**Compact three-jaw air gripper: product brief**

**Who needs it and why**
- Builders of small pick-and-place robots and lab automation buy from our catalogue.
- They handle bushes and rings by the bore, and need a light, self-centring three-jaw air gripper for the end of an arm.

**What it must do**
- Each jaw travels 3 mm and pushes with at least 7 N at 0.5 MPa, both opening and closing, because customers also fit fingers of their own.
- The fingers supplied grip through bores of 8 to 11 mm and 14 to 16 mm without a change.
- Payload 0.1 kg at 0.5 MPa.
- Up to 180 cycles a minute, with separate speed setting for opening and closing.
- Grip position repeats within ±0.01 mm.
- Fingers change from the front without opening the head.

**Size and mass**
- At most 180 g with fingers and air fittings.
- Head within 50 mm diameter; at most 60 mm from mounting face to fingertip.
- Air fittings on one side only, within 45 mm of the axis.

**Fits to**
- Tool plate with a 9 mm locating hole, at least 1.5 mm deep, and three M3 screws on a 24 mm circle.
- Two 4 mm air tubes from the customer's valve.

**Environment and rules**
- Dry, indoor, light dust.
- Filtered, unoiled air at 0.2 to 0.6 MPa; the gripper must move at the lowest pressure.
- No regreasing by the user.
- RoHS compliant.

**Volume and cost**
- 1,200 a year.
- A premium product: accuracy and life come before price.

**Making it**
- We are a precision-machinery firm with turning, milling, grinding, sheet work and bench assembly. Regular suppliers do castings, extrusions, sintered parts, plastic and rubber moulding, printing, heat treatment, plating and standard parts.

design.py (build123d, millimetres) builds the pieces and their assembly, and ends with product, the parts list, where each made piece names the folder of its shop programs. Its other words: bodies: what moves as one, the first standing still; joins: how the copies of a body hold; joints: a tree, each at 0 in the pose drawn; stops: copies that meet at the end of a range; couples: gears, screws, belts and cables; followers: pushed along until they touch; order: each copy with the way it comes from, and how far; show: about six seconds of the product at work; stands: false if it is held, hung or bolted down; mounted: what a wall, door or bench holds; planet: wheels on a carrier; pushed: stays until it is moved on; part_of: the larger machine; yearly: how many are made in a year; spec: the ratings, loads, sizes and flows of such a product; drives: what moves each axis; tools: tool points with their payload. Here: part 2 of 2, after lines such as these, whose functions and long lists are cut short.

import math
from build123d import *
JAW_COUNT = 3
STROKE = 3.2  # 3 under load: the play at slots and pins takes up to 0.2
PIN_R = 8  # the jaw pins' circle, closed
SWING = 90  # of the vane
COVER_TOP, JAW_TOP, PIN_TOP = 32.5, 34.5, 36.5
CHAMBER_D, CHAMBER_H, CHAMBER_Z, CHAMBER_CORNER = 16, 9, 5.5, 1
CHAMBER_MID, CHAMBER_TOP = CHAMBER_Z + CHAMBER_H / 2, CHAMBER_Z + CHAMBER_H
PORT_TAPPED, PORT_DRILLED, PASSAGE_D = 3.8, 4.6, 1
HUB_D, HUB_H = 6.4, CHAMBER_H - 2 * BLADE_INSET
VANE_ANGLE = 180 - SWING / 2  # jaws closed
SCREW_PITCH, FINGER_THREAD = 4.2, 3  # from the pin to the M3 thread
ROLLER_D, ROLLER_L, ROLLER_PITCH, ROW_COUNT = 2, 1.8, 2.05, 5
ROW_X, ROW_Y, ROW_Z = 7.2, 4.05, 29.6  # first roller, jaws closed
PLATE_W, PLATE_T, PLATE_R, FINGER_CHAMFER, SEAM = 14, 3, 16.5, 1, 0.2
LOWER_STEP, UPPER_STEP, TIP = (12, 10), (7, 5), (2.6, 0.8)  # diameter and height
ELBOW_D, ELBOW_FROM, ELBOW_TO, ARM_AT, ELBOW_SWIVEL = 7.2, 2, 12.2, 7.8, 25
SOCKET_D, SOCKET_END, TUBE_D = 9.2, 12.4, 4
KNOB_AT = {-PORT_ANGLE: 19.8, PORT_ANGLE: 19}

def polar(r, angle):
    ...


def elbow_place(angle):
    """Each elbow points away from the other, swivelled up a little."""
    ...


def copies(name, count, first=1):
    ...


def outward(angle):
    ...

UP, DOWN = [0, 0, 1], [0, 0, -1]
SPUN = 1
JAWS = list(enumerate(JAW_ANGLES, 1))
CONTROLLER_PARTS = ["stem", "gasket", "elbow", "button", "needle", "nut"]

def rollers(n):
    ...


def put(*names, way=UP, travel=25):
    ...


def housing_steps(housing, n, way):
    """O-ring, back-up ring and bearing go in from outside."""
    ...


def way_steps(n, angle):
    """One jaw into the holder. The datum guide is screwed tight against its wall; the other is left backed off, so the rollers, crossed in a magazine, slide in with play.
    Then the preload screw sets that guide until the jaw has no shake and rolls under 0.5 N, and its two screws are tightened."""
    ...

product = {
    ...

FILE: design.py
    "bodies": {
        "frame": ["Body-1"],
        "vane": ["Vane shaft-1", "Vane seal-1", "Cam collar-1", "Cam-1", "Joint bolt-1", *copies("Bearing inner ring", 2)],
        **{f"jaw {n}": [*[f"{name}-{n}" for name in ("Jaw", "Pin", "Pin roller", "Roller clip", "Roller stop", "Finger", "Finger screw", "Set screw")], *copies("Stop screw", 2, 2 * n - 1)] for n, _ in JAWS},
        **{f"rollers {n}": [name for name in rollers(n) if name != rollers(n)[SPUN]] for n, _ in JAWS},
        **{f"spun roller {n}": [rollers(n)[SPUN]] for n, _ in JAWS},
    },
    "joins": [
        ["Vane seal-1", "Vane shaft-1", "overmould"],
        # Retaining compound: 50 mm2 of bond against 9 N of air on the O-ring
        ["Bearing outer ring-1", "Body-1", "glue"],
        ["Bearing outer ring-2", "Adaptor body-1", "glue"],
        # The dowels and the stopper's pins are m6 in H7, a light drive fit
        *[[pin, "Body-1", "press"] for pin in copies("Stopper pin", 2)],
        ["Dowel-1", "Body-1", "press"],
        ["Dowel-2", "Adaptor body-1", "press"],
        *[[f"Pin-{n}", f"Jaw-{n}", "press"] for n, _ in JAWS],
        ["Joint bolt-1", "Vane shaft-1", "glue"],  # tightened to 0.15 N m
        *[[screw, f"Jaw-{n}", "glue"] for n, _ in JAWS for screw in (*copies("Stop screw", 2, 2 * n - 1), f"Finger screw-{n}")],
        *[[f"Set screw-{n}", f"Finger-{n}", "glue"] for n, _ in JAWS],
        *[[screw, "Guide holder-1", "glue"] for screw in copies("Preload screw", JAW_COUNT)],
    ],
    "joints": [
        {"name": "vane", "type": "hinge", "on": "frame", "moves": "vane", "at": [0, 0, CHAMBER_MID], "axis": UP, "range": [0, SWING]},
        *[{"name": f"jaw {n}", "type": "slide", "on": "frame", "moves": f"jaw {n}", "at": [*polar(PIN_R + SCREW_PITCH, a), ROW_Z], "axis": outward(a), "range": [0, STROKE]} for n, a in JAWS],
        *[{"name": f"rollers {n}", "type": "slide", "on": "frame", "moves": f"rollers {n}", "at": [*polar(PIN_R + SCREW_PITCH, a), ROW_Z], "axis": outward(a), "range": [0, STROKE / 2]} for n, a in JAWS],
        *[{"name": f"roller spin {n}", "type": "hinge", "on": f"rollers {n}", "moves": f"spun roller {n}", "at": list(Vector(ROW_X + SPUN * ROLLER_PITCH, ROW_Y, ROW_Z).rotate(Axis.Z, a)), "axis": list(Vector(0, -1, 1).normalized().rotate(Axis.Z, a))} for n, a in JAWS],
    ],
    "stops": [{"joint": "vane", "at": 0, "between": ["Cam-1", "Pin roller-1"]}],
    # The closed slots push the rollers both ways; there is no spring.
    "followers": [{"joint": f"jaw {n}", "between": [f"Pin roller-{n}", "Cam-1"], "pushed": True} for n, _ in JAWS],
    "couples": [
        *[{"follows": f"rollers {n}", "drive": f"jaw {n}", "ratio": 0.5, "between": [rollers(n)[SPUN], f"Guide-{2 * n - 1}"], "friction": True, "planet": True} for n, _ in JAWS],
        *[{"follows": f"roller spin {n}", "drive": f"jaw {n}", "ratio": math.degrees(1 / ROLLER_D), "between": [rollers(n)[SPUN], f"Jaw-{n}"], "friction": True, "planet": True} for n, _ in JAWS],
    ],
    # The 4.8 x 9 vane at radius 5.6 gives 0.048 N m at 0.2 MPa, 0.121 at 0.5 and 0.145 at 0.6; the greased seals take 0.028 (friction 0.15); 180 cycles a minute.
    # The cam turns that into 10 N a jaw at mid-stroke and 0.5 MPa, and 18 N at the ends and 0.6 MPa. The ways are sized for 22 N: 66 N on a cross roller, either way.
    "drives": [{"joint": "vane", "by": ["Body-1", "Vane shaft-1"], "rated": 0.09, "peak": 0.115, "speed": 540, "brake": False}],
    "tools": [{"on": "Finger-1", "at": [0, 0, JAW_TOP + PLATE_T + LOWER_STEP[1]], "payload_kg": 0.1}],
    "order": [
        *housing_steps("Body-1", 1, DOWN),
        put("Dowel-1", *copies("Stopper pin", 2)),
        # The stopper's seal is stretched over a cheek into its groove
        {"group": "stopper", "steps": [{"put": ["Stopper-1"]}, put("Stopper seal-1", way=[0, 1, 0])]},
        # The stopper is laid against the hub from the side, and both go greased through the chamber's tapered mouth.
        # The vane's seal is moulded on the shaft, not slid on
        {"group": "rotor", "steps": [{"put": ["Vane shaft-1"]}, put("Vane seal-1", way=outward(VANE_ANGLE)), put("@stopper", way=outward(0))]},
        put("@rotor"),
        put("Joint O-ring-1"),
        {"group": "adaptor", "steps": [*housing_steps("Adaptor body-1", 2, UP), put("Dowel-2")]},
        put("@adaptor"),
        put(*copies("Body bolt", JAW_COUNT), way=DOWN),
        put("Cam collar-1"),
        put("Cam-1"),
        put("Joint bolt-1"),
        {"group": "guides", "steps": [{"put": ["Guide holder-1"]}, *[step for n, a in JAWS for step in way_steps(n, a)]]},
        # With the jaws pushed shut on a 9 mm plug and the vane at its closed end, each roller hangs over the start of its slot.
        put("@guides"),
        put(*copies("Holder bolt", JAW_COUNT)),
        put("Cover-1"),
        put(*copies("Cover screw", JAW_COUNT)),
        *[{"group": f"finger {n}", "steps": [{"put": [f"Finger-{n}"]}, put(f"Set screw-{n}", way=DOWN)]} for n, _ in JAWS],
        *[put(f"@finger {n}") for n, _ in JAWS],
        put(*copies("Finger screw", JAW_COUNT)),
        *[put(*[f"Controller {part}-{n}" for part in CONTROLLER_PARTS], way=outward(a)) for n, a in enumerate(KNOB_AT, 1)],
    ],
    "show": [
        {"move": {"vane": SWING}, "seconds": 1.2},
        {"move": {"vane": 0}, "seconds": 1.2},
        {"move": {"vane": SWING / 2}, "seconds": 0.8},
        {"move": {"vane": SWING / 2}, "seconds": 0.8},
        {"move": {"vane": 0}, "seconds": 0.6},
        {"move": {"vane": SWING}, "seconds": 0.7},
        {"move": {"vane": 0}, "seconds": 0.7},
    ],
    "spec": {
        "grams": 154,
        "mates": [["Body-1", "PCD 24"], ["Body-1", "M3"]],
        # Each port fills and vents one side of the vane; no air passes from port to port.
        "flows": [
            {"of": "air", "bar": 6, "bore": PASSAGE_D, "in": list((elbow_place(a) * Pos(SOCKET_END, 0, ARM_AT)).position), "out": [*polar((CHAMBER_D + HUB_D) / 4, 3 * a), CHAMBER_MID]}
            for a in KNOB_AT
        ],
        "loads": [
            {"in": "Body-1", "bar": 6},
            {"joint": "vane", "newton_metres": 0.15},
            # Spreading in a bore, and closing on a pin
            *[{"on": f"Finger-{n}", "newtons": 22, "way": outward(a + turn), "at": [*polar(UPPER_STEP[0] / 2, a), JAW_TOP + PLATE_T + LOWER_STEP[1] + UPPER_STEP[1] / 2]} for turn in (180, 0) for n, a in JAWS],
        ],
        "work": [{"drive": "vane", "by": "fluid", "out": "jaw 1", "travel": STROKE, "newtons": 7, "rated": 90}],
    },
}
